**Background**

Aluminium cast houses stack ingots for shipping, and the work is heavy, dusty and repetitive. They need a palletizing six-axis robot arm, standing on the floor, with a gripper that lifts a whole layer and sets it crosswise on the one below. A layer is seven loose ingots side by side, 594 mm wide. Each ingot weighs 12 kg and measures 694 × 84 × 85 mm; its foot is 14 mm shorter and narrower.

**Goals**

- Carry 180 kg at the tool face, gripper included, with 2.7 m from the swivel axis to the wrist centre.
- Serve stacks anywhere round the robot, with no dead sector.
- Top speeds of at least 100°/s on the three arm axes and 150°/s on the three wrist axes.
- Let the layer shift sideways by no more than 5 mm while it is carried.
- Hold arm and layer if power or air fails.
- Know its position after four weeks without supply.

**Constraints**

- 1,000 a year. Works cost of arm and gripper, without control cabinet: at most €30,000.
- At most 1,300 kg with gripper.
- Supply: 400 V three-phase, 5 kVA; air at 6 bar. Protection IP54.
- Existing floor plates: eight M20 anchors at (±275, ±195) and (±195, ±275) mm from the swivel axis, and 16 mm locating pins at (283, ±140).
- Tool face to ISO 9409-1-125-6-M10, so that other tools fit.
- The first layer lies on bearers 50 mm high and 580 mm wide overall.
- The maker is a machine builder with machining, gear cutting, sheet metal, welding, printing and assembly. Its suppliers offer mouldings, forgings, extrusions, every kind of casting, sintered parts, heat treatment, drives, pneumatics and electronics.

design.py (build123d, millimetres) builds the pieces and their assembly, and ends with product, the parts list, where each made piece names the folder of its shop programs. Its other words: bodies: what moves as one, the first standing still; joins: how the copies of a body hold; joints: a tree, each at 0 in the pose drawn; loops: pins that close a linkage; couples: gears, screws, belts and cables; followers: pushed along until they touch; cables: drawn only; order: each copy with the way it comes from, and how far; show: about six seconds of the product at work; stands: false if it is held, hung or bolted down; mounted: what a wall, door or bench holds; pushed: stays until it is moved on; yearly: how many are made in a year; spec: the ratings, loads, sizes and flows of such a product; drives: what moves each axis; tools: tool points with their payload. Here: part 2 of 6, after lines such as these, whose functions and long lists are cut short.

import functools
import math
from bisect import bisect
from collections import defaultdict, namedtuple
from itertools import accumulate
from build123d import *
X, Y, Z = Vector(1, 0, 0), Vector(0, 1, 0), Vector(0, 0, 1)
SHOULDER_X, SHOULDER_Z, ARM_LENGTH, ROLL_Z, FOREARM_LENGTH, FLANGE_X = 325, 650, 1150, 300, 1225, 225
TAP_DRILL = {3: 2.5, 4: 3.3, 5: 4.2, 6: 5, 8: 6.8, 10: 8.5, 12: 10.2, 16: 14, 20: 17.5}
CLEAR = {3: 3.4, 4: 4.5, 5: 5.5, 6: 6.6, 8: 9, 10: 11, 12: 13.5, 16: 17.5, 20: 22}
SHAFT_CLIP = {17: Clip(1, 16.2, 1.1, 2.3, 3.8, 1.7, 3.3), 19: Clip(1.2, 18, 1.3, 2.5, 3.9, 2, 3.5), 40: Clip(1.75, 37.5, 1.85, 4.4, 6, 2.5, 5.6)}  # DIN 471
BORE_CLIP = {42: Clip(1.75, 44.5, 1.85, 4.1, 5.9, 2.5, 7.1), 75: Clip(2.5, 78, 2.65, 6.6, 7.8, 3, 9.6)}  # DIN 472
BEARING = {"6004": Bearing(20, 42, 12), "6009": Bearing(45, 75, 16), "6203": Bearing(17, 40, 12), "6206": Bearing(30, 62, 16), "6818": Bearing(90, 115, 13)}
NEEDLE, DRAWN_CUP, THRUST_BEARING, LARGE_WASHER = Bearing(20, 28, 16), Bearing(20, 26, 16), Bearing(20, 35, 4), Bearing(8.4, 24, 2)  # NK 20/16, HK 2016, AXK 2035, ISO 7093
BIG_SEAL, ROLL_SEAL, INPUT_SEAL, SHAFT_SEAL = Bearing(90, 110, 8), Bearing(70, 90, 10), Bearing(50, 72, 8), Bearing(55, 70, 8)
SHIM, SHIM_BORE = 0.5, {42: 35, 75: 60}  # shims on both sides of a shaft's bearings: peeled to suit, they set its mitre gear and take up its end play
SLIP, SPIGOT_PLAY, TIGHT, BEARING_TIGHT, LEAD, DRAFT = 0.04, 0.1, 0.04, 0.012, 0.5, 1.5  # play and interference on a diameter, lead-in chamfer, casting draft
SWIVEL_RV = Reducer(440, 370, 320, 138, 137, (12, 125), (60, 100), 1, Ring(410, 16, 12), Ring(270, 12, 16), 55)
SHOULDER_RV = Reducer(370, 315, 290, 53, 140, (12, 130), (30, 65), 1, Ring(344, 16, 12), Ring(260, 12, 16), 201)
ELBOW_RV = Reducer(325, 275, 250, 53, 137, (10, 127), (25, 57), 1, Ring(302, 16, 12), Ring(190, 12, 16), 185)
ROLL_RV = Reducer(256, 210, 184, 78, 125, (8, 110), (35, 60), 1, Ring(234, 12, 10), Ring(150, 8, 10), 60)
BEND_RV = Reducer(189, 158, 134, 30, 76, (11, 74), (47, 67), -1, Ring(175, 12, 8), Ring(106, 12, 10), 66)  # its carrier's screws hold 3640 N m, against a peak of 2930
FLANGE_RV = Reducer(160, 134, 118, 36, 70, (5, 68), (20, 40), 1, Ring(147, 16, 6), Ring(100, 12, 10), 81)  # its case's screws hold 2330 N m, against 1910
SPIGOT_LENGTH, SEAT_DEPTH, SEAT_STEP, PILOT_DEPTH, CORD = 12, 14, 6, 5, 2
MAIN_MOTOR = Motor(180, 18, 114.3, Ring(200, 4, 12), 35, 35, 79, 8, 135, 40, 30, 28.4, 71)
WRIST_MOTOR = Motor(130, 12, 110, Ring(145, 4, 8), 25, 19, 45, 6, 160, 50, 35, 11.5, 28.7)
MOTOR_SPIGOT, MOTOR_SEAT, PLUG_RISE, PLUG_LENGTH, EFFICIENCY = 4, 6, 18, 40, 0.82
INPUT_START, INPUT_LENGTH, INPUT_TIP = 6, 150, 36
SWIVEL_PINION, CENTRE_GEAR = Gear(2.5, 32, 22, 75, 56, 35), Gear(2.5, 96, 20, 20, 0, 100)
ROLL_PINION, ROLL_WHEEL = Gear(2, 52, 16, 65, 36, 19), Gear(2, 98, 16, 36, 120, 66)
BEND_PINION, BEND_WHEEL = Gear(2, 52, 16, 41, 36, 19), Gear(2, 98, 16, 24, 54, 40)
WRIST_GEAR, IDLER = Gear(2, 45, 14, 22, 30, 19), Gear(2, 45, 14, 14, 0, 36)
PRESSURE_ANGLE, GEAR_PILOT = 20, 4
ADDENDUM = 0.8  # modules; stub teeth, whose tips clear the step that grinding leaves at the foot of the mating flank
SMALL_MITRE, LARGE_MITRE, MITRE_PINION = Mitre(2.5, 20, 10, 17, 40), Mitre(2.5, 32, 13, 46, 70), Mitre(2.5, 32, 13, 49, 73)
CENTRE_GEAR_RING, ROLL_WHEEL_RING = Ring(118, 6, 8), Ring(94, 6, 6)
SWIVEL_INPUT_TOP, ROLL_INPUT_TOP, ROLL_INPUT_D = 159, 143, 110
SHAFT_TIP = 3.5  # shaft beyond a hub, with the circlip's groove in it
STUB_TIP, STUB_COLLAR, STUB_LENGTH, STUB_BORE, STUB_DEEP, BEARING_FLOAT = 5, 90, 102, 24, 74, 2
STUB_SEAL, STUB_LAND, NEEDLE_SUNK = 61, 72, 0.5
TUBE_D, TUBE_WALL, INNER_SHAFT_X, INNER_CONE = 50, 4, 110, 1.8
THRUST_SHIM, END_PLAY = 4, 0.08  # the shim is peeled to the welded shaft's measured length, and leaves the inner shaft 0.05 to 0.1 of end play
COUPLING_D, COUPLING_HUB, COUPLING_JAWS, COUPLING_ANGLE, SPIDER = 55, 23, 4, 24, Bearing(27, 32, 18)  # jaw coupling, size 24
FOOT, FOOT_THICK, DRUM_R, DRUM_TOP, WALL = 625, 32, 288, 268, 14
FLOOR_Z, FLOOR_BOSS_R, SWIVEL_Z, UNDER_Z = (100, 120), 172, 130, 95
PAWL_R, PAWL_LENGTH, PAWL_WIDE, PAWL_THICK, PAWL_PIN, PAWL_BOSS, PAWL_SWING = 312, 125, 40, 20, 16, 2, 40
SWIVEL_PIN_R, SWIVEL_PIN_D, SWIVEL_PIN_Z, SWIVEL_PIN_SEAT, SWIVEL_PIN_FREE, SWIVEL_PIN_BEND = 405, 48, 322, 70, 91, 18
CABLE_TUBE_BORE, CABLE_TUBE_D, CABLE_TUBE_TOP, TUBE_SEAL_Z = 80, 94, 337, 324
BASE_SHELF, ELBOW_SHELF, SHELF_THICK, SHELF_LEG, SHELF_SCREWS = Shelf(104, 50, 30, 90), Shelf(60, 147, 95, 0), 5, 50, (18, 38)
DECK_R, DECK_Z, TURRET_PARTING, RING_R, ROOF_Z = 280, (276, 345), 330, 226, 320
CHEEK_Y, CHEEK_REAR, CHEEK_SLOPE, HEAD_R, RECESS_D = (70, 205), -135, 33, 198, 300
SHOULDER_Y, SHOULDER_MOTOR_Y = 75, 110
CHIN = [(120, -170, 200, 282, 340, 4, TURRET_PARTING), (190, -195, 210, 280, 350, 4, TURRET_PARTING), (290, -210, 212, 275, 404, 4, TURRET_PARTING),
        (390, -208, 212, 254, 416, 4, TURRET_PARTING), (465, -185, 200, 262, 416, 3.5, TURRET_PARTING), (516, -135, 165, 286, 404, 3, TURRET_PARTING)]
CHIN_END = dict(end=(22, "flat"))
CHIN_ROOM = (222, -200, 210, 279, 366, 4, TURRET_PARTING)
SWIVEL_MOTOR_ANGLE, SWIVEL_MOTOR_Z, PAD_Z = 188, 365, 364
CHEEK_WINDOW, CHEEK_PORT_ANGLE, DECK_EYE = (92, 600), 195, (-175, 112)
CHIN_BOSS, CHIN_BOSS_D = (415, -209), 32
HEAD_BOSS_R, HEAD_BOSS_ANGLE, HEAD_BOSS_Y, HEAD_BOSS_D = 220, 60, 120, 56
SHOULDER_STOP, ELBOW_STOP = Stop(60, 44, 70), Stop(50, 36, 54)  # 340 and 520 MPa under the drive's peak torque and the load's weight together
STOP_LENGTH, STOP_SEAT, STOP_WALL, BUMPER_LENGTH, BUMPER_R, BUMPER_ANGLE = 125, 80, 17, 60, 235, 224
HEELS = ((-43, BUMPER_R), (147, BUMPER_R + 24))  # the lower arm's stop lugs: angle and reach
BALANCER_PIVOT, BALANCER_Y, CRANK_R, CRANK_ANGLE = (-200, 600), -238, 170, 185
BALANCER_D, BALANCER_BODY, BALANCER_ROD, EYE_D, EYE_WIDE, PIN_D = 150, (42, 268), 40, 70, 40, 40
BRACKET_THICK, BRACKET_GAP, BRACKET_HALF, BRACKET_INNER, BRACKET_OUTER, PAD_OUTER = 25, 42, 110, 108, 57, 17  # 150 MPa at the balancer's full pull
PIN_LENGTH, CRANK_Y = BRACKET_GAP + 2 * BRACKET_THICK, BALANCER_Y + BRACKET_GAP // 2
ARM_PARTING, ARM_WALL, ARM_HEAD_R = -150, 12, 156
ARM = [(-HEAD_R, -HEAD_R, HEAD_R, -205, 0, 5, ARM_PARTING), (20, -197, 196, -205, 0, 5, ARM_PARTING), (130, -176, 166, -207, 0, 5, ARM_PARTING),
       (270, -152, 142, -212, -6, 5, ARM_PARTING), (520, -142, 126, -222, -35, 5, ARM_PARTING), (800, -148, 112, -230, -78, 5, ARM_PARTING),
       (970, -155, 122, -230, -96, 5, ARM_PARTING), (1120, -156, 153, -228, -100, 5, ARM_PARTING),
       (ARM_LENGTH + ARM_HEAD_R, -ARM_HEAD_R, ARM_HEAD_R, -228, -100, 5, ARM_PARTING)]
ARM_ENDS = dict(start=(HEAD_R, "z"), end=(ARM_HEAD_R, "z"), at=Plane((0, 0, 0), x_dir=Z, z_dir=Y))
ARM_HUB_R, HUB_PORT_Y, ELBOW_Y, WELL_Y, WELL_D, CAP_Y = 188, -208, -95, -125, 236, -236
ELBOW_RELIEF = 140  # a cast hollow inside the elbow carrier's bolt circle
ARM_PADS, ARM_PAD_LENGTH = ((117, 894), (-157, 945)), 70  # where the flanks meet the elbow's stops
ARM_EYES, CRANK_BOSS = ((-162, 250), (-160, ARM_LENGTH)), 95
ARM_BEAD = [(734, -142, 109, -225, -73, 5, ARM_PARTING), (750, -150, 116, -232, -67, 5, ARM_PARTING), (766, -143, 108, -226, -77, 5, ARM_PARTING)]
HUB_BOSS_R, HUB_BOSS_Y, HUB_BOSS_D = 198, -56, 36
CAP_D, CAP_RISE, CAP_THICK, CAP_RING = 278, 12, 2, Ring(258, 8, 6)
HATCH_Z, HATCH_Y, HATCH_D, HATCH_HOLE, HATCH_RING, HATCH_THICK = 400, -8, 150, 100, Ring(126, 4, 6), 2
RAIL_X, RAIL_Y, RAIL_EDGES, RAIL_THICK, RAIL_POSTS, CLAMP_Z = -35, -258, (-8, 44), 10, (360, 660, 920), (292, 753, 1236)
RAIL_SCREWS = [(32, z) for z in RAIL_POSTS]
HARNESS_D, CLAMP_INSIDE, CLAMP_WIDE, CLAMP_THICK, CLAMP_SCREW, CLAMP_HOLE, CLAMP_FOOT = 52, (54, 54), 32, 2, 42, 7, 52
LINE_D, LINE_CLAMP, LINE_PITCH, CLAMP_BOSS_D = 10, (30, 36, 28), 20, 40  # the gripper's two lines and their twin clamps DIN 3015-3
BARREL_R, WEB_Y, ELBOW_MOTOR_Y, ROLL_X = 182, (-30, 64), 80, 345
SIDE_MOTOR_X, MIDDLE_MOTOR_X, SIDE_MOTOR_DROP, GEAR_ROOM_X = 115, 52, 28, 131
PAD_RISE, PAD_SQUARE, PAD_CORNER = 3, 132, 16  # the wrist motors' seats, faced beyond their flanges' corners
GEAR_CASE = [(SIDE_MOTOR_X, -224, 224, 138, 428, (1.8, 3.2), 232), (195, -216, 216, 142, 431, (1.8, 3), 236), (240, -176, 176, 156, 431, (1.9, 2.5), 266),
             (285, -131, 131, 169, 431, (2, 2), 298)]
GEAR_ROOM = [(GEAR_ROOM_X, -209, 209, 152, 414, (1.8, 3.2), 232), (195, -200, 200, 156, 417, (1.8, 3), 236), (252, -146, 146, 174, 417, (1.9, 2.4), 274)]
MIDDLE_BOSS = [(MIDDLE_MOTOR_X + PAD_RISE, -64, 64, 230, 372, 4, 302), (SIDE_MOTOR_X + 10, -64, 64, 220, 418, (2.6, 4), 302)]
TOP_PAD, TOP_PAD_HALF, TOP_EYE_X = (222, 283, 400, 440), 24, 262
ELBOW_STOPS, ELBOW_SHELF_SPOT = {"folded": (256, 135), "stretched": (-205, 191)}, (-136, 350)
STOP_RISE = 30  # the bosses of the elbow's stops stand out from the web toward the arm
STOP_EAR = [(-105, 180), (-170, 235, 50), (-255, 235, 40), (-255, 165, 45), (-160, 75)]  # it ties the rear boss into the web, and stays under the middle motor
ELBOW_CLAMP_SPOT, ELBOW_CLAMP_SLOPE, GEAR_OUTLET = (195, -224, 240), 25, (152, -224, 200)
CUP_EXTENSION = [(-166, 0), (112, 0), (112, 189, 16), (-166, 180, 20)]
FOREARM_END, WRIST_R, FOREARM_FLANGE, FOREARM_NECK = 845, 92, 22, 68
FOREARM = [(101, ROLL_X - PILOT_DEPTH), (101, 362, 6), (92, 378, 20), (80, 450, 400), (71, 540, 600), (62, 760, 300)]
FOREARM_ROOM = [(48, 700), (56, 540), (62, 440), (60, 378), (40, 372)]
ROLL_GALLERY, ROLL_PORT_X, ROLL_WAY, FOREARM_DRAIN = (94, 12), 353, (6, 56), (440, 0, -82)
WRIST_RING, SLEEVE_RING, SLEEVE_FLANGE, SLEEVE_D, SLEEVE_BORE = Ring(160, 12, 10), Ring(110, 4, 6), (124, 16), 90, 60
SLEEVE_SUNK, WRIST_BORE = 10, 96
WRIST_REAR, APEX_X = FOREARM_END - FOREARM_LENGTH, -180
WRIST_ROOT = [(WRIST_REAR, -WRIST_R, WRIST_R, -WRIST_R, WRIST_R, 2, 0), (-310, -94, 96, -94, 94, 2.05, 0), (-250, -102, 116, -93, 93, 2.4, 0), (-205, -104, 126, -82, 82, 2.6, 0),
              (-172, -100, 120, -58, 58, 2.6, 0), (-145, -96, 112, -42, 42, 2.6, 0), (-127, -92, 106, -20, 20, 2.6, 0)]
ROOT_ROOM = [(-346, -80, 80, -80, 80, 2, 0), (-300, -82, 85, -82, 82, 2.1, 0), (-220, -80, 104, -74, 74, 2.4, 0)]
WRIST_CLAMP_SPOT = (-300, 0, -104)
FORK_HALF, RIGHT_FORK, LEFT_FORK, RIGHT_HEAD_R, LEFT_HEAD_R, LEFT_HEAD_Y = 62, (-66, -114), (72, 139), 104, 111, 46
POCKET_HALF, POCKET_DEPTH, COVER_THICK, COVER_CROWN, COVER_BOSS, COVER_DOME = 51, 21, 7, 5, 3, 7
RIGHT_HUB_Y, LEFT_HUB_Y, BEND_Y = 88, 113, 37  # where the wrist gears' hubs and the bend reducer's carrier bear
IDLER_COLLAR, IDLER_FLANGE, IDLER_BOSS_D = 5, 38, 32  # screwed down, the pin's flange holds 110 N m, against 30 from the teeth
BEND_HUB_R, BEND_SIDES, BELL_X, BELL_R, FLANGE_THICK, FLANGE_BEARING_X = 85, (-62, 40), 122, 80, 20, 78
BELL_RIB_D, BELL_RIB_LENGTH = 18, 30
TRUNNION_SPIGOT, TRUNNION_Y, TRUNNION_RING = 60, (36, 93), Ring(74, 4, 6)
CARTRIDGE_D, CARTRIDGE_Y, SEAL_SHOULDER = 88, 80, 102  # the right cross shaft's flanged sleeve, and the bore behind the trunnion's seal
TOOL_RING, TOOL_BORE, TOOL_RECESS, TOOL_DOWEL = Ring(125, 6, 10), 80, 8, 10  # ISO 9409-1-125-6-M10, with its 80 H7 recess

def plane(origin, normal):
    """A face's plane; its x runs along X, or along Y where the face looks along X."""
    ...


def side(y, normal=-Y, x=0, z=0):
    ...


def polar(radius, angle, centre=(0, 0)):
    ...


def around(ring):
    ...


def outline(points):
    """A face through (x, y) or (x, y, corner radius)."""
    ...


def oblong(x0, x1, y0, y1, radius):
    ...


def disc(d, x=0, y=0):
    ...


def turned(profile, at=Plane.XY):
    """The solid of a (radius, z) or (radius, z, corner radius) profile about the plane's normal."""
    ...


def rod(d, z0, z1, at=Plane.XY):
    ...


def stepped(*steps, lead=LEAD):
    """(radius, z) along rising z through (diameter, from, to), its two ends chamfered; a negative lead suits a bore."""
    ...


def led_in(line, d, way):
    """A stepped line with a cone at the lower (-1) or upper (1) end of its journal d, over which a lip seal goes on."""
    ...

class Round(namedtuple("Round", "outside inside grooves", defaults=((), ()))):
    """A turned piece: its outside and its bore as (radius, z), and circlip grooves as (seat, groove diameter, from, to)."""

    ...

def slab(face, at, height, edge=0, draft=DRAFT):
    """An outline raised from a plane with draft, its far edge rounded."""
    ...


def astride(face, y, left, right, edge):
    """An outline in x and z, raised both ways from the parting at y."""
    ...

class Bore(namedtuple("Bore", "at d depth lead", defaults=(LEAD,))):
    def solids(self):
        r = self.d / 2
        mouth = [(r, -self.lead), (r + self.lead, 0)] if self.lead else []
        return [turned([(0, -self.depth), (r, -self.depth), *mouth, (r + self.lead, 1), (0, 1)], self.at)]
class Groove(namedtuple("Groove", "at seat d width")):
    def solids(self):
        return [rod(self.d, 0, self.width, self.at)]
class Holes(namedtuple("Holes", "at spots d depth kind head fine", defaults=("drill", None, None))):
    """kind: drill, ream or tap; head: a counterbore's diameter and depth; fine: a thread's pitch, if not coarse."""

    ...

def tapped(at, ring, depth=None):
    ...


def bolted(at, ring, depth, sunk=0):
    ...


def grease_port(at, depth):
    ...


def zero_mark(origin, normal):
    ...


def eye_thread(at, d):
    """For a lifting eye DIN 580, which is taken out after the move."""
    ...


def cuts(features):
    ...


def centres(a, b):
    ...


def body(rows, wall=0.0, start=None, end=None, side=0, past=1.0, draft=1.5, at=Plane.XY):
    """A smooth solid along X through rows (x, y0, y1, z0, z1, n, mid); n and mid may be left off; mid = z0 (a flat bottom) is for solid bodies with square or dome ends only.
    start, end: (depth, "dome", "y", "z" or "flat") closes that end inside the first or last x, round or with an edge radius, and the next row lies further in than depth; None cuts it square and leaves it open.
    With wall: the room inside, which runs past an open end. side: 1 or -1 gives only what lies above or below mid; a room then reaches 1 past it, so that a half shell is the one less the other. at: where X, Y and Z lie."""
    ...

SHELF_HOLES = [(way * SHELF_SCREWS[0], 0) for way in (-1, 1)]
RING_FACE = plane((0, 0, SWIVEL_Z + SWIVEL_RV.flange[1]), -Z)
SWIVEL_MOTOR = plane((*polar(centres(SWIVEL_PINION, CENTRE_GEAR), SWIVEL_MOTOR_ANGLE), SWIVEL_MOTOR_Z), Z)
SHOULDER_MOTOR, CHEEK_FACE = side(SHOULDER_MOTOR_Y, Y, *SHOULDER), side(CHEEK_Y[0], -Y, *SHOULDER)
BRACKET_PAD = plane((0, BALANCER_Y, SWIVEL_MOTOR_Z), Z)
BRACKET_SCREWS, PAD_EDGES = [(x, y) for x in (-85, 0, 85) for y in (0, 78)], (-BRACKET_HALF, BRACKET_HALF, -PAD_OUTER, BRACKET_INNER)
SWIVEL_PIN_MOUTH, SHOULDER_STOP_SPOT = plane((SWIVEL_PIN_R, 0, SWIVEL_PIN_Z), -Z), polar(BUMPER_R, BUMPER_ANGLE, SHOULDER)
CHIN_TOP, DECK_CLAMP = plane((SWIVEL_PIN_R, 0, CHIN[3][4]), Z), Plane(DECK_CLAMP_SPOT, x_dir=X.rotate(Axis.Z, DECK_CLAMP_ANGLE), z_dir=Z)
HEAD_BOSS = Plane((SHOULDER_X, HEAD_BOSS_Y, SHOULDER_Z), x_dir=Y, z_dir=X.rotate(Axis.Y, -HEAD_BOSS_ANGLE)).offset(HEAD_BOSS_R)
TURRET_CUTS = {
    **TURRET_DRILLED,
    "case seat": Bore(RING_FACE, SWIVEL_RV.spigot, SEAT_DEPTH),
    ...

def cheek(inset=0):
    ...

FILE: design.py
@functools.cache
def turret_skin():
    low, top = DECK_Z
    with BuildPart() as skin:
        add(turned([(0, low), (DECK_R - 2, low, 3), (DECK_R, TURRET_PARTING), (DECK_R - 1, top, 10), (0, top)]))
        add(body(CHIN, **CHIN_END))
        add(turned([(RING_R + 1, low - 1), (DECK_R - WALL - 1, low - 1), (DECK_R - WALL - 4, ROOF_Z + 2, 8), (RING_R + 4, ROOF_Z + 2, 8)]), mode=Mode.SUBTRACT)
        add(slab(disc(2 * RING_R + 1), plane((0, 0, low + 1), -Z), low + 1 - RING_FACE.origin.Z))
        add(cheek())
        half = MAIN_MOTOR.square / 2 - 1
        add(slab(oblong(-half, half, -half, half, 20), SWIVEL_MOTOR.offset(-25), 25))
        add(slab(disc(BIG_SEAL.outside + 22), Plane.XY.offset(top - 5), PAD_Z - top + 5))
        add(slab(oblong(*PAD_EDGES, 15), BRACKET_PAD.offset(-30), 30))
        add(slab(disc(HEAD_BOSS_D), HEAD_BOSS.offset(-30), 30, 3, 5))
        add(slab(oblong(-CLAMP_FOOT - 2, CLAMP_FOOT + 2, -22, 22, 10), DECK_CLAMP.offset(-36), 36))
        add(turned([(0, -14), (CHIN_BOSS_D / 2 + 2, -14), (CHIN_BOSS_D / 2, -1, 5), (0, 0)], side(CHIN_BOSS[1], -Y, CHIN_BOSS[0], TURRET_PARTING)))
    return skin.part


def turret_gear_room():
    """The grease room over the swivel reducer, with the ways for the cable tube and the pinion."""
    wall = (SWIVEL_RV.spigot - SEAT_STEP) / 2
    with BuildPart() as room:
        add(turned([(0, RING_FACE.origin.Z - 10), (wall, RING_FACE.origin.Z - 10), (wall, ROOF_Z, 15), (0, ROOF_Z)]))
        add(rod(CABLE_TUBE_D + 8, ROOF_Z - 5, PAD_Z + 10))
        add(rod(MAIN_MOTOR.spigot - 8, -97, 10, SWIVEL_MOTOR))
    return room.part


def pin_bell(wall=0):
    """The room in which the swivel's stop pin can bend; with `wall`, the column round it and round the pin's seat."""
    neck, top = SWIVEL_PIN_D / 2 + 3 + wall, SWIVEL_PIN_Z - CHIN_TOP.origin.Z
    mouth = [(neck, 0), (neck + SWIVEL_PIN_FREE * math.tan(math.radians(SWIVEL_PIN_BEND)), SWIVEL_PIN_FREE), (0, SWIVEL_PIN_FREE)]
    return turned(([(0, top), (neck, top)] if wall else [(0, 0)]) + mouth, SWIVEL_PIN_MOUTH)


@functools.cache
def turret_room():
    """The hollow of cheek and chin, the shoulder motor's recess, and their cable windows."""
    with BuildPart() as room:
        add(body([CHIN_ROOM, *CHIN[2:]], WALL, start=(20, "flat"), **CHIN_END))
        add([rod(2 * DECK_R, 0, DECK_Z[1] - 6), pin_bell(WALL + 1)], mode=Mode.SUBTRACT)
        add(cheek(WALL))
        add(rod(RECESS_D + 2 * WALL, -60, 120, SHOULDER_MOTOR), mode=Mode.SUBTRACT)
        half = SHOULDER_STOP.d / 2 + STOP_WALL
        boss = oblong(RECESS_D / 2 - 30, BUMPER_R + half, -half, half, half - 4).rotate(Axis.Z, BUMPER_ANGLE)
        add([slab(boss, CHEEK_FACE.offset(-STOP_SEAT - 10), STOP_SEAT + 10, draft=0), rod(36, *CHEEK_Y, side(0, Y, *SHOULDER_STOP_SPOT))], mode=Mode.SUBTRACT)
        add(turned([(0, -50), (30, -50), (30, 0), (RECESS_D / 2 - 6, 0), (RECESS_D / 2 - 4, -3), (RECESS_D / 2, -3), (RECESS_D / 2 + 6, 115), (0, 115)], SHOULDER_MOTOR))
        add(rod(56, RECESS_D / 2 - 20, RECESS_D / 2 + 30, Plane((SHOULDER_X, 150, SHOULDER_Z), z_dir=X.rotate(Axis.Y, -CHEEK_PORT_ANGLE))))
        add(rod(80, -30, 10, side(CHEEK_Y[0], -Y, *CHEEK_WINDOW)))
        add([slab(oblong(335, 435, y, y + 90, 40), Plane.XY.offset(DECK_Z[0] - 40), 80, draft=0) for y in (-160, 70)])
    return room.part


def make_turret():
    with BuildPart() as turret:
        add(turret_skin())
        add([turret_gear_room(), turret_room(), pin_bell()], mode=Mode.SUBTRACT)
        add(cuts(TURRET_CUTS), mode=Mode.SUBTRACT)
    return turret.part


# ================================================================ lower arm: z from the shoulder axis to the elbow axis
HUB_FACE, CRANK_FACE = side(SHOULDER_Y - SHOULDER_RV.flange[1], Y), side(CRANK_Y, -Y, *polar(CRANK_R, CRANK_ANGLE))
HEAD_FACE, WELL_FLOOR, CAP_FACE = side(ELBOW_Y + PILOT_DEPTH, Y, 0, ARM_LENGTH), side(WELL_Y, -Y, 0, ARM_LENGTH), side(CAP_Y, -Y, 0, ARM_LENGTH)
HATCH_FACE, RAIL_FACE = side(HATCH_Y, Y, 0, HATCH_Z), side(RAIL_Y, -Y, RAIL_X)
ARM_CUP, HUB_RIM = SHOULDER_RV.length - SHOULDER_RV.flange[1] + 10, plane((HUB_BOSS_R, HUB_BOSS_Y, 0), X)
PIN_SEAT = PIN_LENGTH - (BRACKET_GAP + EYE_WIDE) / 2 - LEAD
ARM_DRILLED = {
    **{f"eye at {z}": eye_thread(plane((x, ARM_PARTING, z), -X), 12) for x, z in ARM_EYES},
    "shoulder zero mark": zero_mark((ARM_HUB_R, 2, 0), X),
    "elbow zero mark": zero_mark((-ELBOW_RV.carrier / 2 - 12, ELBOW_Y, ARM_LENGTH), -X),
}
ARM_CUTS = {
    **ARM_DRILLED,
    "case seat": Bore(HUB_FACE, SHOULDER_RV.spigot, SEAT_DEPTH),
    "case screws": tapped(HUB_FACE, SHOULDER_RV.case_ring),
    "carrier seat": Bore(HEAD_FACE, ELBOW_RV.carrier, PILOT_DEPTH),
    "carrier screws": bolted(HEAD_FACE.offset(-PILOT_DEPTH), ELBOW_RV.carrier_ring, ELBOW_Y - WELL_Y + 4),
    "elbow grease port": grease_port(HEAD_FACE.offset(-PILOT_DEPTH), ELBOW_Y - WELL_Y + 7),
    "inner grease way": Holes(HUB_FACE.offset(-ARM_CUP), [(0, 0)], TAP_DRILL[10], 72),
    "outer grease way": Holes(side(HUB_PORT_Y), [(0, 0)], TAP_DRILL[10], 72),
    "shoulder grease port": grease_port(side(HUB_PORT_Y), 14),
    "outlet way": Holes(HUB_RIM, [(0, 0)], TAP_DRILL[10], HUB_BOSS_R - SHOULDER_RV.spigot / 2),
    "grease outlet": grease_port(HUB_RIM, 14),
    "hatch screws": tapped(HATCH_FACE, HATCH_RING),
    "cap screws": tapped(CAP_FACE, CAP_RING),
    "pin seat": Bore(CRANK_FACE, PIN_D, PIN_SEAT),
    "pin screw": Holes(CRANK_FACE.offset(-PIN_SEAT), [(0, 0)], 12, 26, "tap"),
    "rail screws": Holes(RAIL_FACE, RAIL_SCREWS, 8, 18, "tap"),
}


@functools.cache
def arm_skin():
    with BuildPart() as skin:
        add(body(ARM, **ARM_ENDS))
        add(body(ARM_BEAD, at=ARM_ENDS["at"]))
        add(slab(disc(2 * ARM_HUB_R + 4), HUB_FACE.offset(-120), 120, draft=1))
        add(slab(disc(ELBOW_RV.carrier + 26), HEAD_FACE.offset(-50), 50))
        add(slab(disc(ELBOW_RELIEF + 6), side(HEAD_FACE.origin.Y, -Y, 0, ARM_LENGTH), PILOT_DEPTH + 10, 4, 20), mode=Mode.SUBTRACT)
        add(slab(disc(CAP_D + 6), CAP_FACE.offset(-70), 70))
        add(slab(disc(HATCH_D + 4), HATCH_FACE.offset(-35), 35))
        add(slab(disc(84), CRANK_FACE.offset(CRANK_Y - ARM_PARTING), ARM_PARTING - CRANK_Y, 3))
        add(slab(disc(84), side(ARM_PARTING, Y, *polar(CRANK_R, CRANK_ANGLE)), 16, 10))
        add([slab(disc(30), side(HUB_PORT_Y + 8), 8, draft=10), slab(disc(HUB_BOSS_D), HUB_RIM.offset(-16), 16, 2, 10)])
        for spot in RAIL_SCREWS:
            add(slab(disc(36, *spot), RAIL_FACE.offset(-54), 54, draft=5))
        for angle, reach in HEELS:  # they meet the bumper some 3 degrees past the shoulder's limits
            add(astride(oblong(ARM_HUB_R - 22, reach, -24, 24, 12).rotate(Axis.Z, angle), ARM_PARTING, 148, 18, 6))
        for x, z in ARM_PADS:  # and these theirs 2 degrees past the elbow's
            add(astride(oblong(*sorted((x, 0.8 * x)), z - ARM_PAD_LENGTH / 2, z + ARM_PAD_LENGTH / 2, 6), ARM_PARTING, 48, 16, 3))
        for x, z in ARM_EYES:
            add(astride(oblong(x, x + 24, z - 20, z + 20, 6), ARM_PARTING, 20, 20, 3))
    return skin.part


def arm_cup():
    """The grease room round the shoulder reducer; behind the seat it is cored 6 clear of the case."""
    wall, wide = (SHOULDER_RV.spigot - SEAT_STEP) / 2, SHOULDER_RV.spigot / 2 + 1
    return turned([(0, -ARM_CUP), (wide, -ARM_CUP, 6), (wide, -SEAT_DEPTH), (wall, 2 - SEAT_DEPTH), (wall, 10), (0, 10)], HUB_FACE)


@functools.cache
def arm_room():
    with BuildPart() as room:
        add(body(ARM, ARM_WALL, **ARM_ENDS))
        add(rod(2 * ARM_HUB_R + 2, -ARM_CUP - ARM_WALL, 10, HUB_FACE), mode=Mode.SUBTRACT)
        add(rod(2 * ARM_HEAD_R - 14, ELBOW_Y - WELL_Y + 20, WELL_Y - ELBOW_Y - PILOT_DEPTH + 3, HEAD_FACE), mode=Mode.SUBTRACT)
        add(rod(2 * ARM_HEAD_R - 14, -24, 10, CAP_FACE), mode=Mode.SUBTRACT)
        add([rod(78, -68, 0, CRANK_FACE), rod(44, -CRANK_BOSS, 0, CRANK_FACE), rod(30, 0, -HUB_PORT_Y, side(0))], mode=Mode.SUBTRACT)
        add([rod(30, -38, 0, plane((x, ARM_PARTING, z), -X)) for x, z in ARM_EYES], mode=Mode.SUBTRACT)
        add(turned([(0, 10), (WELL_D / 2, 10), (WELL_D / 2, WELL_Y - CAP_Y + 10), (0, WELL_Y - CAP_Y + 10)], WELL_FLOOR))
        add(rod(WELL_D - 16, -10, 0, WELL_FLOOR), mode=Mode.SUBTRACT)
        add(rod(HATCH_HOLE, -60, 10, HATCH_FACE))
    return room.part


def make_lower_arm():
    with BuildPart() as arm:
        add(arm_skin())
        add([arm_cup(), arm_room()], mode=Mode.SUBTRACT)
        add(cuts(ARM_CUTS), mode=Mode.SUBTRACT)
    return arm.part


# ================================================================ elbow housing
BARREL_FACE, ELBOW_MOTOR = side(ELBOW_Y + ELBOW_RV.flange[1]), side(ELBOW_MOTOR_Y, Y)
ROLL_FACE, SHELF_SEAT = plane((ROLL_X - ROLL_RV.flange[1], 0, ROLL_Z), X), plane((SIDE_MOTOR_X, ELBOW_SHELF_SPOT[0], ELBOW_SHELF_SPOT[1] - SHELF_SCREWS[1]), -X)
ROLL_MOTOR, BEND_MOTOR = (plane((SIDE_MOTOR_X, *polar(centres(ROLL_PINION, ROLL_WHEEL), angle, (0, ROLL_Z))), -X) for angle in (180 + SIDE_MOTOR_DROP, -SIDE_MOTOR_DROP))
FLANGE_MOTOR = plane((MIDDLE_MOTOR_X, 0, ROLL_Z), -X)
WRIST_MOTORS = {"roll": ROLL_MOTOR, "bend": BEND_MOTOR, "flange": FLANGE_MOTOR}
ELBOW_CLAMP = Plane(ELBOW_CLAMP_SPOT, x_dir=X.rotate(Axis.Y, ELBOW_CLAMP_SLOPE), z_dir=-Y)
ELBOW_DRILLED = {
    "grease outlet": grease_port(side(WEB_Y[1], Y, 0, -142), 22),
    "gear room outlet": grease_port(plane(GEAR_OUTLET, -Y), 28),
    "stop screws": Holes(side(WEB_Y[1], Y), [(x, -z) for x, z in ELBOW_STOPS.values()], CLEAR[12], WEB_Y[1] - WEB_Y[0] - STOP_SEAT + 1),
    "clamp screw": Holes(ELBOW_CLAMP, [(0, 0)], 6, 14, "tap"),
    "eye": eye_thread(plane((TOP_EYE_X, 0, TOP_PAD[3]), Z), 12),
    "elbow zero mark": zero_mark((-ELBOW_RV.outside / 2 - 3.5, WEB_Y[0] - 4, 0), -X),
    "roll zero mark": zero_mark((TOP_EYE_X + 14, 0, TOP_PAD[3]), Z),
}
ELBOW_CUTS = {
    **ELBOW_DRILLED,
    "case seat": Bore(BARREL_FACE, ELBOW_RV.spigot, SEAT_DEPTH),
    "case screws": tapped(BARREL_FACE, ELBOW_RV.case_ring),
    **{f"{name} stop seat": Bore(side(WEB_Y[0] - STOP_RISE, -Y, *spot), ELBOW_STOP.d, STOP_SEAT + STOP_RISE, 0) for name, spot in ELBOW_STOPS.items()},
    "shelf screws": Holes(SHELF_SEAT, SHELF_HOLES, 6, 13, "tap"),
    "elbow motor seat": Bore(ELBOW_MOTOR, MAIN_MOTOR.spigot, MOTOR_SEAT),
    "input seal seat": Bore(ELBOW_MOTOR.offset(-MOTOR_SEAT), INPUT_SEAL.outside, INPUT_SEAL.width + 4),
    "elbow motor screws": tapped(ELBOW_MOTOR, MAIN_MOTOR.ring, 20),
    "roll seat": Bore(ROLL_FACE, ROLL_RV.spigot, SEAT_DEPTH),
    "roll screws": tapped(ROLL_FACE, ROLL_RV.case_ring),
    "gear room inlet": grease_port(plane((SIDE_MOTOR_X, 86, ROLL_Z + 34), -X), GEAR_ROOM_X - SIDE_MOTOR_X + 4),
    **{f"{name} motor seat": Bore(at, WRIST_MOTOR.spigot, GEAR_ROOM_X - SIDE_MOTOR_X + 1) for name, at in WRIST_MOTORS.items()},
    **{f"{name} motor screws": tapped(at, WRIST_MOTOR.ring, 15) for name, at in WRIST_MOTORS.items()},
}


def web_outline():
    """From the side: the barrel round the elbow reducer, the chin under the forearm, and the back under the motors."""
    low = BARREL_R * math.tan(math.radians(50))
    return [(-BARREL_R, -low, BARREL_R), (225, -low + (225 + BARREL_R) * math.tan(math.radians(10)), 150), (326, 40, 120), (318, 156, 24), (268, 166, 12), (268, 260, 22),
            (80, 260, 20), (58, 204, 20), (-BARREL_R, 196, 30)]


def motor_pad():
    half = PAD_SQUARE / 2
    return oblong(-half, half, -half, half, PAD_CORNER)


@functools.cache
def elbow_skin():
    with BuildPart() as skin:
        add(slab(outline(web_outline()), side(0), -WEB_Y[0], 12))
        add(slab(outline([(x, -z, r) for x, z, r in web_outline()]), side(0, Y), WEB_Y[1], 14))
        add(slab(outline([(180, -118, 14), (212, -112, 14), (303, 48, 40), (300, 86, 14), (160, 98, 14), (186, 0, 150)]), side(WEB_Y[1] + 1), WEB_Y[1] - WEB_Y[0] - WALL, 8, 3), mode=Mode.SUBTRACT)
        add(slab(disc(ELBOW_RV.outside + 7), BARREL_FACE.offset(-12), 12))
        add(slab(disc(MAIN_MOTOR.ring.circle + 36), ELBOW_MOTOR.offset(-20), 20))
        add(body(GEAR_CASE, draft=0))
        add(body(MIDDLE_BOSS, draft=0))
        add(slab(motor_pad(), FLANGE_MOTOR.offset(-26), 26, draft=0))
        add(astride(outline(STOP_EAR), 0, WEB_Y[1], -WEB_Y[0], 2))
        for spot in ELBOW_STOPS.values():
            add(astride(disc(ELBOW_STOP.d + 2 * STOP_WALL, *spot), 0, WEB_Y[1], STOP_RISE - WEB_Y[0], 2))
        add(astride(oblong(*TOP_PAD, 4), 0, TOP_PAD_HALF, TOP_PAD_HALF, 3))
        add([slab(disc(CLAMP_BOSS_D), ELBOW_CLAMP.offset(-24), 24), slab(disc(26), plane(GEAR_OUTLET, -Y).offset(-14), 14)])
    return skin.part


def elbow_cup():
    """The grease room round the elbow reducer, and the way for its input gear."""
    wall, deep = (ELBOW_RV.spigot - SEAT_STEP) / 2, ELBOW_RV.length - ELBOW_RV.flange[1] + 4
    with BuildPart() as room:
        add(turned([(0, -130), (30, -130), (30, -deep), (BARREL_R - 20, -deep, 10), (BARREL_R - 20, -38, 6), (wall, -38), (wall, 10), (0, 10)], BARREL_FACE))
        add(slab(outline(CUP_EXTENSION), BARREL_FACE.offset(2 - deep), deep - 42, draft=0))
    return room.part


def elbow_room():
    """The gear room behind the roll reducer."""
    with BuildPart() as room:
        add(rod(ROLL_RV.spigot - 4, GEAR_ROOM_X + 20 - ROLL_FACE.origin.X, 10, ROLL_FACE))
        add(body(GEAR_ROOM, start=(6, "flat"), end=(6, "flat"), draft=0))
        for at in WRIST_MOTORS.values():
            add(rod(WRIST_MOTOR.spigot - SEAT_STEP, at.origin.X - GEAR_ROOM_X - 10, 10, at))
        for at in (ROLL_MOTOR, BEND_MOTOR):  # bosses keep the screw holes out of the grease
            add([slab(disc(20, *spot), at.offset(-25), 25, draft=0) for spot in around(WRIST_MOTOR.ring)], mode=Mode.SUBTRACT)
        add([slab(disc(18, *spot), SHELF_SEAT.offset(-23), 23, draft=0) for spot in SHELF_HOLES], mode=Mode.SUBTRACT)
    return room.part


def make_elbow_housing():
    with BuildPart() as housing:
        add(elbow_skin())
        add([elbow_cup(), elbow_room()], mode=Mode.SUBTRACT)
        add(cuts(ELBOW_CUTS), mode=Mode.SUBTRACT)
    return housing.part


# ================================================================ forearm
ALONG_X = plane((0, 0, 0), X)
FOREARM_REAR, FOREARM_FRONT = plane((ROLL_X - PILOT_DEPTH, 0, 0), -X), ALONG_X.offset(FOREARM_END)
ROLL_PORT = plane((ROLL_PORT_X, 0, -FOREARM[0][0]), -Z)
FOREARM_DRILLED = {
    "outlet way": Holes(ROLL_PORT, [(0, 0)], *ROLL_WAY),
    "grease outlet": grease_port(ROLL_PORT, 12),  # grease from the gear room leaves here, after it has passed through the roll reducer
    "drain": grease_port(plane(FOREARM_DRAIN, -Z), 24),  # opened at each service, it shows whether a seal leaks into the dry hollow
    "zero mark": zero_mark((ROLL_X + 5, 0, FOREARM[0][0]), Z),
}
FOREARM_CUTS = {
    **FOREARM_DRILLED,
    "carrier seat": Bore(FOREARM_REAR, ROLL_RV.carrier, PILOT_DEPTH),
    "carrier screws": tapped(FOREARM_REAR.offset(-PILOT_DEPTH), ROLL_RV.carrier_ring, 29),
    "grease gallery": Bore(FOREARM_REAR.offset(-PILOT_DEPTH), *ROLL_GALLERY),
    "seal seat": Bore(FOREARM_REAR.offset(-PILOT_DEPTH - ROLL_GALLERY[1]), ROLL_SEAL.outside, ROLL_SEAL.width),
    "sleeve seat": Bore(FOREARM_FRONT, SLEEVE_FLANGE[0], 13),
    "wrist screws": bolted(FOREARM_FRONT, WRIST_RING, FOREARM_FLANGE + 4),
}


def forearm_skin():
    neck = FOREARM_END - FOREARM_FLANGE
    return turned([(0, FOREARM[0][1]), *FOREARM, (FOREARM[-1][0], neck - 24, 20), (FOREARM_NECK, neck - 5), (FOREARM_NECK, neck),
                   (WRIST_R, neck), (WRIST_R, FOREARM_END), (0, FOREARM_END)], ALONG_X)


def forearm_room():
    rear, front = ROLL_X - 20, FOREARM_END + 15
    return turned([(0, front), (FOREARM_ROOM[0][0], front), *FOREARM_ROOM, (FOREARM_ROOM[-1][0], rear), (0, rear)], ALONG_X)


def make_forearm():
    with BuildPart() as forearm:
        add(forearm_skin())
        add(forearm_room(), mode=Mode.SUBTRACT)
        add(cuts(FOREARM_CUTS), mode=Mode.SUBTRACT)
    return forearm.part


# ================================================================ wrist body, its covers, and the bend housing
WRIST_FACE, RIGHT_FACE, LEFT_FACE = plane((WRIST_REAR, 0, 0), -X), side(RIGHT_FORK[1]), side(LEFT_FORK[1], Y)
BEND_SEAT, WRIST_CLAMP = side(BEND_Y + BEND_RV.flange[0], Y), plane(WRIST_CLAMP_SPOT, -Z)
CROSS, CROSS_CLIP = BEARING["6004"], BORE_CLIP[BEARING["6004"].outside]
CARTRIDGE_SEAT = side(-CARTRIDGE_Y, -Y, APEX_X)
COVER_TOP = COVER_THICK + COVER_CROWN + COVER_BOSS
COVER_PORT = (20, -52)  # beside the gear on the bend axis
COVER_DOWELS = [(APEX_X + 25, way * (FORK_HALF - 6)) for way in (-1, 1)]
COVER_DOWEL_HOLE = 5.03  # an oversize reamer: the dowels stay in the wrist body, and any cover slips over both


def fork_outline(head, half=FORK_HALF, blend=30):
    """A fork arm from the side: a round head on the bend axis and a round end on the cross shaft."""
    with BuildSketch() as arm:
        Circle(head)
        with Locations((APEX_X / 2, 0)):
            SlotCenterToCenter(-APEX_X, 2 * half)
        fillet([v for v in arm.vertices() if abs(math.hypot(v.X, v.Y) - head) < 0.01 and v.X < 0], blend)
    return arm.face()


def cover_screws(head):
    edge = FORK_HALF - 6
    return [polar(head - 8, a) for a in (0, 60, 120, 240, 300)] + [polar(edge, a, (APEX_X, 0)) for a in (100, 180, 260)] + [(-122, edge), (-122, -edge)]


WRIST_CUTS = {
    "sleeve seat": Bore(WRIST_FACE, SLEEVE_FLANGE[0], SLEEVE_SUNK),
    "sleeve screws": tapped(WRIST_FACE.offset(-SLEEVE_SUNK), SLEEVE_RING),
    "forearm screws": tapped(WRIST_FACE, WRIST_RING, 24),
    "flange room": Bore(LEFT_FACE, BEND_RV.outside + 3, LEFT_FORK[1] - BEND_SEAT.origin.Y, 0),
    "case seat": Bore(BEND_SEAT, BEND_RV.spigot, SEAT_DEPTH),
    "case screws": tapped(BEND_SEAT, BEND_RV.case_ring, 18),
    "support seat": Bore(RIGHT_FACE.offset(-POCKET_DEPTH), BEARING["6818"].outside, BEARING["6818"].width + 1),
    "seal seat": Bore(RIGHT_FACE.offset(-POCKET_DEPTH - BEARING["6818"].width - 1), BIG_SEAL.outside, BIG_SEAL.width + 1),
    "cartridge room": Bore(side(RIGHT_FORK[1] + POCKET_DEPTH, -Y, APEX_X), CARTRIDGE_D + 2, TRUNNION_Y[1] - CARTRIDGE_Y, 0),
    "cartridge seat": Bore(CARTRIDGE_SEAT, TRUNNION_SPIGOT, CARTRIDGE_Y - TRUNNION_Y[0] + 3),
    "cartridge screws": tapped(CARTRIDGE_SEAT, TRUNNION_RING, 16),
    "bearing seat": Bore(side(LEFT_FORK[1] - POCKET_DEPTH, Y, APEX_X), CROSS.outside, LEFT_FORK[1] - POCKET_DEPTH - LARGE_MITRE.back + SHIM),
    "circlip groove": Groove(side(LEFT_HUB_Y + SHIM, Y, APEX_X), CROSS.outside, CROSS_CLIP.groove, CROSS_CLIP.slot),
    "zero mark": zero_mark((0, LEFT_HEAD_Y + 12, LEFT_HEAD_R - 7), Z),
    "clamp screw": Holes(WRIST_CLAMP, [(0, 0)], 6, 14, "tap"),
    "right cover screws": Holes(RIGHT_FACE, cover_screws(RIGHT_HEAD_R), 5, 11, "tap"),
    "left cover screws": Holes(LEFT_FACE, cover_screws(LEFT_HEAD_R), 5, 11, "tap"),
    "right dowels": Holes(RIGHT_FACE, COVER_DOWELS, 5, 10, "ream"),
    "left dowels": Holes(LEFT_FACE, COVER_DOWELS, 5, 10, "ream"),
}


@functools.cache
def wrist_skin():
    with BuildPart() as skin:
        add(slab(fork_outline(RIGHT_HEAD_R), side(RIGHT_FORK[1], Y), RIGHT_FORK[0] - RIGHT_FORK[1], 14, 0))
        add(slab(fork_outline(LEFT_HEAD_R), side(LEFT_FORK[1], -Y), LEFT_FORK[1] - LEFT_FORK[0], 14, 0))
        add(slab(disc(2 * LEFT_HEAD_R - 14), side(LEFT_FORK[0] + 16, -Y), LEFT_FORK[0] + 16 - LEFT_HEAD_Y, 8, 0))
        add(body(WRIST_ROOT, draft=0))
        add(slab(disc(CLAMP_BOSS_D), WRIST_CLAMP.offset(-18), 18))
    return skin.part


def wrist_room():
    """The bore for the long shafts, the mitre gears' room and the two gear pockets."""
    apex = side(0, Y, APEX_X)
    with BuildPart() as room:
        add(turned([(0, WRIST_REAR - 15), (WRIST_BORE / 2, WRIST_REAR - 15), (WRIST_BORE / 2, APEX_X - 4, 6), (0, APEX_X - 4)], ALONG_X))
        add(body(ROOT_ROOM, start=(14, "flat"), end=(14, "flat"), draft=0))
        add(turned([(0, -34), (46, -34, 10), (46, 57, 8), (0, 57)], apex))
        add([rod(TRUNNION_SPIGOT - SEAT_STEP, RIGHT_FORK[1], 0, apex), rod(CROSS.outside - SEAT_STEP, 0, LEFT_FORK[1], apex)])
        add(rod(SEAL_SHOULDER, RIGHT_FORK[1] - 5, RIGHT_FORK[0] + 12, side(0, Y)))
        add(slab(fork_outline(64, POCKET_HALF, 10), side(RIGHT_FORK[1] - 10, Y), POCKET_DEPTH + 10, 2, 0))
        add(slab(fork_outline(64, POCKET_HALF, 10), side(LEFT_FORK[1] + 10, -Y), POCKET_DEPTH + 10, 2, 0))
        add(rod(BEND_RV.spigot - SEAT_STEP, LEFT_HEAD_Y - 10, LEFT_FORK[1] + 5, side(0, Y)))
    return room.part


def make_wrist_body():
    with BuildPart() as wrist:
        add(wrist_skin())
        add(wrist_room(), mode=Mode.SUBTRACT)
        add(cuts(WRIST_CUTS), mode=Mode.SUBTRACT)
    return wrist.part


def cover_cuts(head):
    rim, top, dome = Plane.XY.offset(COVER_THICK), Plane.XY.offset(COVER_TOP), COVER_THICK + COVER_CROWN + COVER_DOME
    return {"screw holes": Holes(rim, cover_screws(head), CLEAR[5], COVER_THICK + 1), "dowel holes": Holes(rim, COVER_DOWELS, COVER_DOWEL_HOLE, COVER_THICK + 1, "ream"),
            "idler pin seat": Holes(top, [(APEX_X / 2, 0)], BEARING["6203"].bore, COVER_TOP + 1, "ream"), "grease port": Holes(Plane.XY.offset(dome), [COVER_PORT], 10, dome + 3, "tap")}


def cover_skin(head):
    with BuildPart() as skin:
        add(slab(fork_outline(head), Plane.XY, COVER_THICK, 1.5, 2))
        add(slab(fork_outline(head - 20, FORK_HALF - 30, 20), Plane.XY.offset(COVER_THICK), COVER_CROWN, 3, 10))
        add(slab(disc(2 * RIGHT_HEAD_R - 62), Plane.XY.offset(COVER_THICK + COVER_CROWN), COVER_DOME, 6, 35))
        add(slab(disc(IDLER_BOSS_D, APEX_X / 2), Plane.XY.offset(COVER_THICK + COVER_CROWN), COVER_BOSS, draft=30))
    return skin.part

def wrist_cover(head):
    with BuildPart() as cover:
        add(cover_skin(head))
        add(cuts(cover_cuts(head)), mode=Mode.SUBTRACT)
    return cover.part


def make_right_cover():
    return wrist_cover(RIGHT_HEAD_R)


def make_left_cover():
    return wrist_cover(LEFT_HEAD_R)


BELL_FACE = ALONG_X.offset(FLANGE_X - FLANGE_THICK - FLANGE_RV.flange[1])
BELL_FLOOR = FLANGE_X - FLANGE_THICK - FLANGE_RV.length - 2
BEND_PORTS = {"grease inlet": grease_port(plane((BELL_FLOOR + 9, 0, BELL_R), Z), 21), "grease outlet": grease_port(plane((-BEND_HUB_R, -14, 0), -X), 27)}
BEND_CUTS = {
    **BEND_PORTS,
    "bend zero mark": zero_mark((0, BEND_SIDES[1] - 10, BEND_HUB_R), Z),
    "flange zero mark": zero_mark((BELL_FACE.origin.X - 6, 0, BELL_R), Z),
    "case seat": Bore(BELL_FACE, FLANGE_RV.spigot, SEAT_DEPTH),
    "case screws": tapped(BELL_FACE, FLANGE_RV.case_ring),
    "bearing seat": Bore(ALONG_X.offset(BELL_FLOOR), BEARING["6206"].outside, BELL_FLOOR - FLANGE_BEARING_X),
    "carrier seat": Bore(side(BEND_SIDES[1], Y), BEND_RV.carrier, BEND_SIDES[1] - BEND_Y),
    "carrier screws": tapped(side(BEND_Y, Y), BEND_RV.carrier_ring, 34),
    "trunnion seat": Bore(side(BEND_SIDES[0]), TRUNNION_SPIGOT, 24),
    "trunnion screws": tapped(side(BEND_SIDES[0]), TRUNNION_RING, 13),
}


def bend_skin():
    with BuildPart() as skin:
        with BuildSketch(side(BEND_SIDES[1])):
            Circle(BEND_HUB_R)
            Polygon((0, -72), (BELL_X + 20, -62), (BELL_X + 20, 62), (0, 72), align=None)
            fillet(vertices().filter_by_position(Axis.X, 10, BEND_HUB_R - 5), 60)
        extrude(amount=BEND_SIDES[1] - BEND_SIDES[0])
        for k, radius in ((0, 28), (-1, 6)):
            fillet(skin.faces().sort_by(Axis.Y)[k].edges().sort_by(Axis.X)[:-1], radius)
        add(turned([(0, BELL_X), (BELL_R, BELL_X, 14), (BELL_R, BELL_FACE.origin.X), (0, BELL_FACE.origin.X)], ALONG_X))
        rib = turned([(0, -BELL_RIB_LENGTH), (BELL_RIB_D / 2, -BELL_RIB_LENGTH, 8), (BELL_RIB_D / 2, 0), (0, 0)])
        add([BELL_FACE.location * Pos(*spot) * rib for spot in around(FLANGE_RV.case_ring)])
    return skin.part


def bend_room():
    wall, way = (FLANGE_RV.spigot - SEAT_STEP) / 2, (BEARING["6206"].outside - SEAT_STEP) / 2
    with BuildPart() as room:
        add(turned([(0, -40), (62, -40, 14), (62, 8, 6), (38, 8, 4), (38, 30, 4), (0, 30)], side(0, Y)))
        add(turned([(0, 0), (way, 0), (way, BELL_FLOOR), (wall, BELL_FLOOR, 3), (wall, BELL_FACE.origin.X + 15), (0, BELL_FACE.origin.X + 15)], ALONG_X))
    return room.part


def make_bend_housing():
    with BuildPart() as housing:
        add(bend_skin())
        add(bend_room(), mode=Mode.SUBTRACT)
        add(cuts(BEND_CUTS), mode=Mode.SUBTRACT)
    return housing.part


# ================================================================ gears, shafts and sleeves
def clip_groove(d, z, way):
    """A shaft circlip's groove beside the face at z."""
    return (d, SHAFT_CLIP[d].groove, *sorted((z, z + way * SHAFT_CLIP[d].slot)))


def bore_groove(d, z):
    return d, BORE_CLIP[d].groove, z, z + BORE_CLIP[d].slot


def bored(*steps):
    return stepped(*steps, lead=-LEAD)


def gear_blank(gear, *inside):
    hub = [(gear.hub, gear.width, gear.length)] if gear.hub else []
    return Round(stepped((gear.module * (gear.teeth + 2 * ADDENDUM), 0, gear.width), *hub, lead=0), bored(*inside or [(gear.bore, 0, gear.length)]))


def cross_shaft(mitre, hub):
    """From the apex: a mitre gear, two bearings against a collar, and a wrist gear."""
    d, end, seat = WRIST_GEAR.bore, hub + WRIST_GEAR.length, CROSS.bore + BEARING_TIGHT
    return Round(stepped((d - SLIP, mitre.web - SHAFT_TIP, mitre.back), (seat, mitre.back, mitre.back + CROSS.width), (CROSS.bore + 5, mitre.back + CROSS.width, hub - CROSS.width),
                         (seat, hub - CROSS.width, hub), (d - SLIP, hub, end + SHAFT_TIP)), (), [clip_groove(d, mitre.web, -1), clip_groove(d, end, 1)])


def shaft_housing(flange, face, sealed=False):
    """From the apex: a flanged sleeve for the two bearings of a short cross shaft, which goes in with its mitre gear on."""
    (start, end), floor = TRUNNION_Y, SMALL_MITRE.back - SHIM
    outside = stepped((TRUNNION_SPIGOT - SLIP, start, face), (flange, face, end))
    return Round(led_in(outside, flange, -1) if sealed else outside, bored((CROSS.outside - SEAT_STEP, start, floor), (CROSS.outside, floor, end)),
                 [bore_groove(CROSS.outside, RIGHT_HUB_Y + SHIM)])


def cross_keys(mitre, hub):
    return (mitre.web + mitre.back) / 2, hub + WRIST_GEAR.length / 2


SHAFT_BEARING, IDLER_BEARING = BEARING["6009"], BEARING["6203"]
STUB_SEAT = STUB_TIP + BEND_WHEEL.length
STUB_KEY = STUB_TIP + BEND_WHEEL.length / 2
BEND_WHEEL_X = SIDE_MOTOR_X + INPUT_START + BEND_PINION.length - BEND_PINION.width
STUB_X = (BEND_WHEEL_X - STUB_TIP, FOREARM_LENGTH + APEX_X - MITRE_PINION.web + STUB_TIP)
TUBE_LENGTH = STUB_X[1] - STUB_X[0] - 2 * STUB_COLLAR
INNER_LENGTH = FOREARM_LENGTH + APEX_X - SMALL_MITRE.web - INNER_SHAFT_X
INNER_END = SMALL_MITRE.back - SMALL_MITRE.web
INNER_KEYS = (COUPLING_HUB / 2, INNER_LENGTH - INNER_END / 2)
SLEEVE_X = WRIST_REAR + SLEEVE_SUNK - SLEEVE_FLANGE[1]
SLEEVE_SEAT = APEX_X - MITRE_PINION.back - SLEEVE_X + SHIM
SLEEVE_FLOOR = SLEEVE_SEAT - SHAFT_BEARING.width - 2 * SHIM
SLEEVE_SEAL = STUB_X[1] - STUB_SEAL - SHAFT_SEAL.width - FOREARM_LENGTH - SLEEVE_X
IDLER_END = IDLER_COLLAR + IDLER_BEARING.width
PAWL_GRIP = PAWL_THICK + 0.2

CENTRE_BLANK = gear_blank(CENTRE_GEAR, (SWIVEL_RV.bore - 2, 0, GEAR_PILOT), (CENTRE_GEAR.bore, GEAR_PILOT, CENTRE_GEAR.length))
WHEEL_SEAT = SHAFT_BEARING.width + BEARING_FLOAT  # the bend shaft is located at the wrist, and floats here
ROLL_WHEEL_BLANK = gear_blank(ROLL_WHEEL, (SHAFT_BEARING.outside, 0, WHEEL_SEAT), (ROLL_WHEEL.bore, WHEEL_SEAT, ROLL_WHEEL.length - GEAR_PILOT),
                              (ROLL_INPUT_D, ROLL_WHEEL.length - GEAR_PILOT, ROLL_WHEEL.length))
IDLER_BLANK = gear_blank(IDLER, (IDLER_BEARING.outside - BEARING_TIGHT, 0, IDLER_BEARING.width), (IDLER.bore, IDLER_BEARING.width, IDLER.length))
SHORT_SHAFT, LONG_SHAFT = cross_shaft(SMALL_MITRE, RIGHT_HUB_Y), cross_shaft(LARGE_MITRE, LEFT_HUB_Y)
NEEDLE_SEAT, DRAWN_CUP_SEAT = NEEDLE.outside - BEARING_TIGHT, DRAWN_CUP.outside - 0.02  # M6; N6, the seat in which a drawn cup takes its size
STUB = Round(led_in(stepped((BEND_WHEEL.bore - SLIP, END_PLAY / 2, STUB_SEAT), (SHAFT_BEARING.bore + BEARING_TIGHT, STUB_SEAT, STUB_SEAT + SHAFT_BEARING.width),
                            (SHAFT_SEAL.bore, STUB_SEAT + SHAFT_BEARING.width, STUB_LAND), (TUBE_D, STUB_LAND, STUB_COLLAR),
                            (TUBE_D - 2 * TUBE_WALL - 0.2, STUB_COLLAR, STUB_LENGTH)), SHAFT_SEAL.bore, -1),
             bored((NEEDLE_SEAT, END_PLAY / 2, NEEDLE_SUNK + NEEDLE.width), (DRAWN_CUP.outside + 0.5, NEEDLE_SUNK + NEEDLE.width, STUB_DEEP - DRAWN_CUP.width),
                   (DRAWN_CUP_SEAT, STUB_DEEP - DRAWN_CUP.width + 1, STUB_DEEP), (STUB_BORE, STUB_DEEP, STUB_LENGTH)), [clip_groove(BEND_WHEEL.bore, STUB_TIP, -1)])
# The inner shaft goes tail first through its sealed needle bearings: a cone of 15 degrees opens their lips. It is 0.012 to 0.038 clear in them (h6).
INNER_SHAFT = Round(stepped((WRIST_GEAR.bore + BEARING_TIGHT, 0, COUPLING_HUB), (NEEDLE.bore, COUPLING_HUB + INNER_CONE, INNER_LENGTH - INNER_END),
                            (WRIST_GEAR.bore + BEARING_TIGHT, INNER_LENGTH - INNER_END, INNER_LENGTH), lead=0))
CABLE_TUBE = Round(led_in(stepped((BIG_SEAL.bore + 2 * TIGHT, UNDER_Z, SWIVEL_Z), (CABLE_TUBE_D, SWIVEL_Z, TUBE_SEAL_Z - 8), (BIG_SEAL.bore, TUBE_SEAL_Z - 8, CABLE_TUBE_TOP), lead=1),
                          BIG_SEAL.bore, 1), stepped((CABLE_TUBE_BORE, UNDER_Z, CABLE_TUBE_TOP), lead=-1))
SLEEVE = Round(stepped((SLEEVE_FLANGE[0] - SPIGOT_PLAY, 0, SLEEVE_FLANGE[1]), (SLEEVE_D, SLEEVE_FLANGE[1], SLEEVE_SEAT + 6)),
               bored((SLEEVE_BORE, 0, SLEEVE_SEAL), (SHAFT_SEAL.outside, SLEEVE_SEAL, SLEEVE_FLOOR - 2), (SHAFT_SEAL.outside + 2 * LEAD, SLEEVE_FLOOR - LEAD, SLEEVE_FLOOR),
                     (SHAFT_BEARING.outside, SLEEVE_FLOOR, SLEEVE_SEAT + 6)), [bore_groove(SHAFT_BEARING.outside, SLEEVE_SEAT)])
TRUNNION_D = BIG_SEAL.bore + 2 * BEARING_TIGHT
TRUNNION, CARTRIDGE = shaft_housing(TRUNNION_D, -BEND_SIDES[0], sealed=True), shaft_housing(CARTRIDGE_D, CARTRIDGE_Y)
IDLER_PIN = Round(stepped((IDLER_BEARING.bore + BEARING_TIGHT, LEAD - COVER_TOP, 0), (IDLER_FLANGE, 0, IDLER_COLLAR - 1), (IDLER_BEARING.bore + 5, IDLER_COLLAR - 1, IDLER_COLLAR),
                          (IDLER_BEARING.bore, IDLER_COLLAR, IDLER_END + 3)), (), [clip_groove(IDLER_BEARING.bore, IDLER_END, 1)])
TOOL_FLANGE = Round(stepped((FLANGE_RV.outside, -3, FLANGE_THICK), lead=1),
                    bored((FLANGE_RV.carrier, -3, 0), (50, 0, FLANGE_THICK - TOOL_RECESS), (TOOL_BORE, FLANGE_THICK - TOOL_RECESS, FLANGE_THICK)))
BALANCER_PIN = Round(stepped((PIN_D - SLIP, 0, PIN_LENGTH), lead=1), stepped((CLEAR[12], 0, PIN_LENGTH), lead=0))
STOP_NECK = STOP_LENGTH - BUMPER_LENGTH
SHOULDER_PIN, ELBOW_PIN = (Round(stepped((stop.d - SLIP, -STOP_SEAT, STOP_NECK), (stop.neck - SPIGOT_PLAY, STOP_NECK, STOP_LENGTH), lead=1)) for stop in (SHOULDER_STOP, ELBOW_STOP))
SWIVEL_PIN = Round(stepped((SWIVEL_PIN_D - SLIP, -SWIVEL_PIN_SEAT, SWIVEL_PIN_FREE), lead=1))

CENTRE_GEAR_CUTS = {"screw holes": bolted(Plane.XY.offset(CENTRE_GEAR.length), CENTRE_GEAR_RING, CENTRE_GEAR.length - GEAR_PILOT + 1)}
ROLL_WHEEL_CUTS = {"screw holes": bolted(plane((0, 0, 0), -Z), ROLL_WHEEL_RING, ROLL_WHEEL.length - GEAR_PILOT + 1, 7)}
INNER_SHAFT_CUTS = {"screw": Holes(plane((0, 0, 0), -Z), [(0, 0)], 8, 20, "tap")}
IDLER_PIN_CUTS = {"screw": Holes(plane((0, 0, LEAD - COVER_TOP), -Z), [(0, 0)], 8, 19, "tap")}
STOP_PIN_CUTS = {"screw": Holes(plane((0, 0, -STOP_SEAT), -Z), [(0, 0)], 12, 28, "tap")}
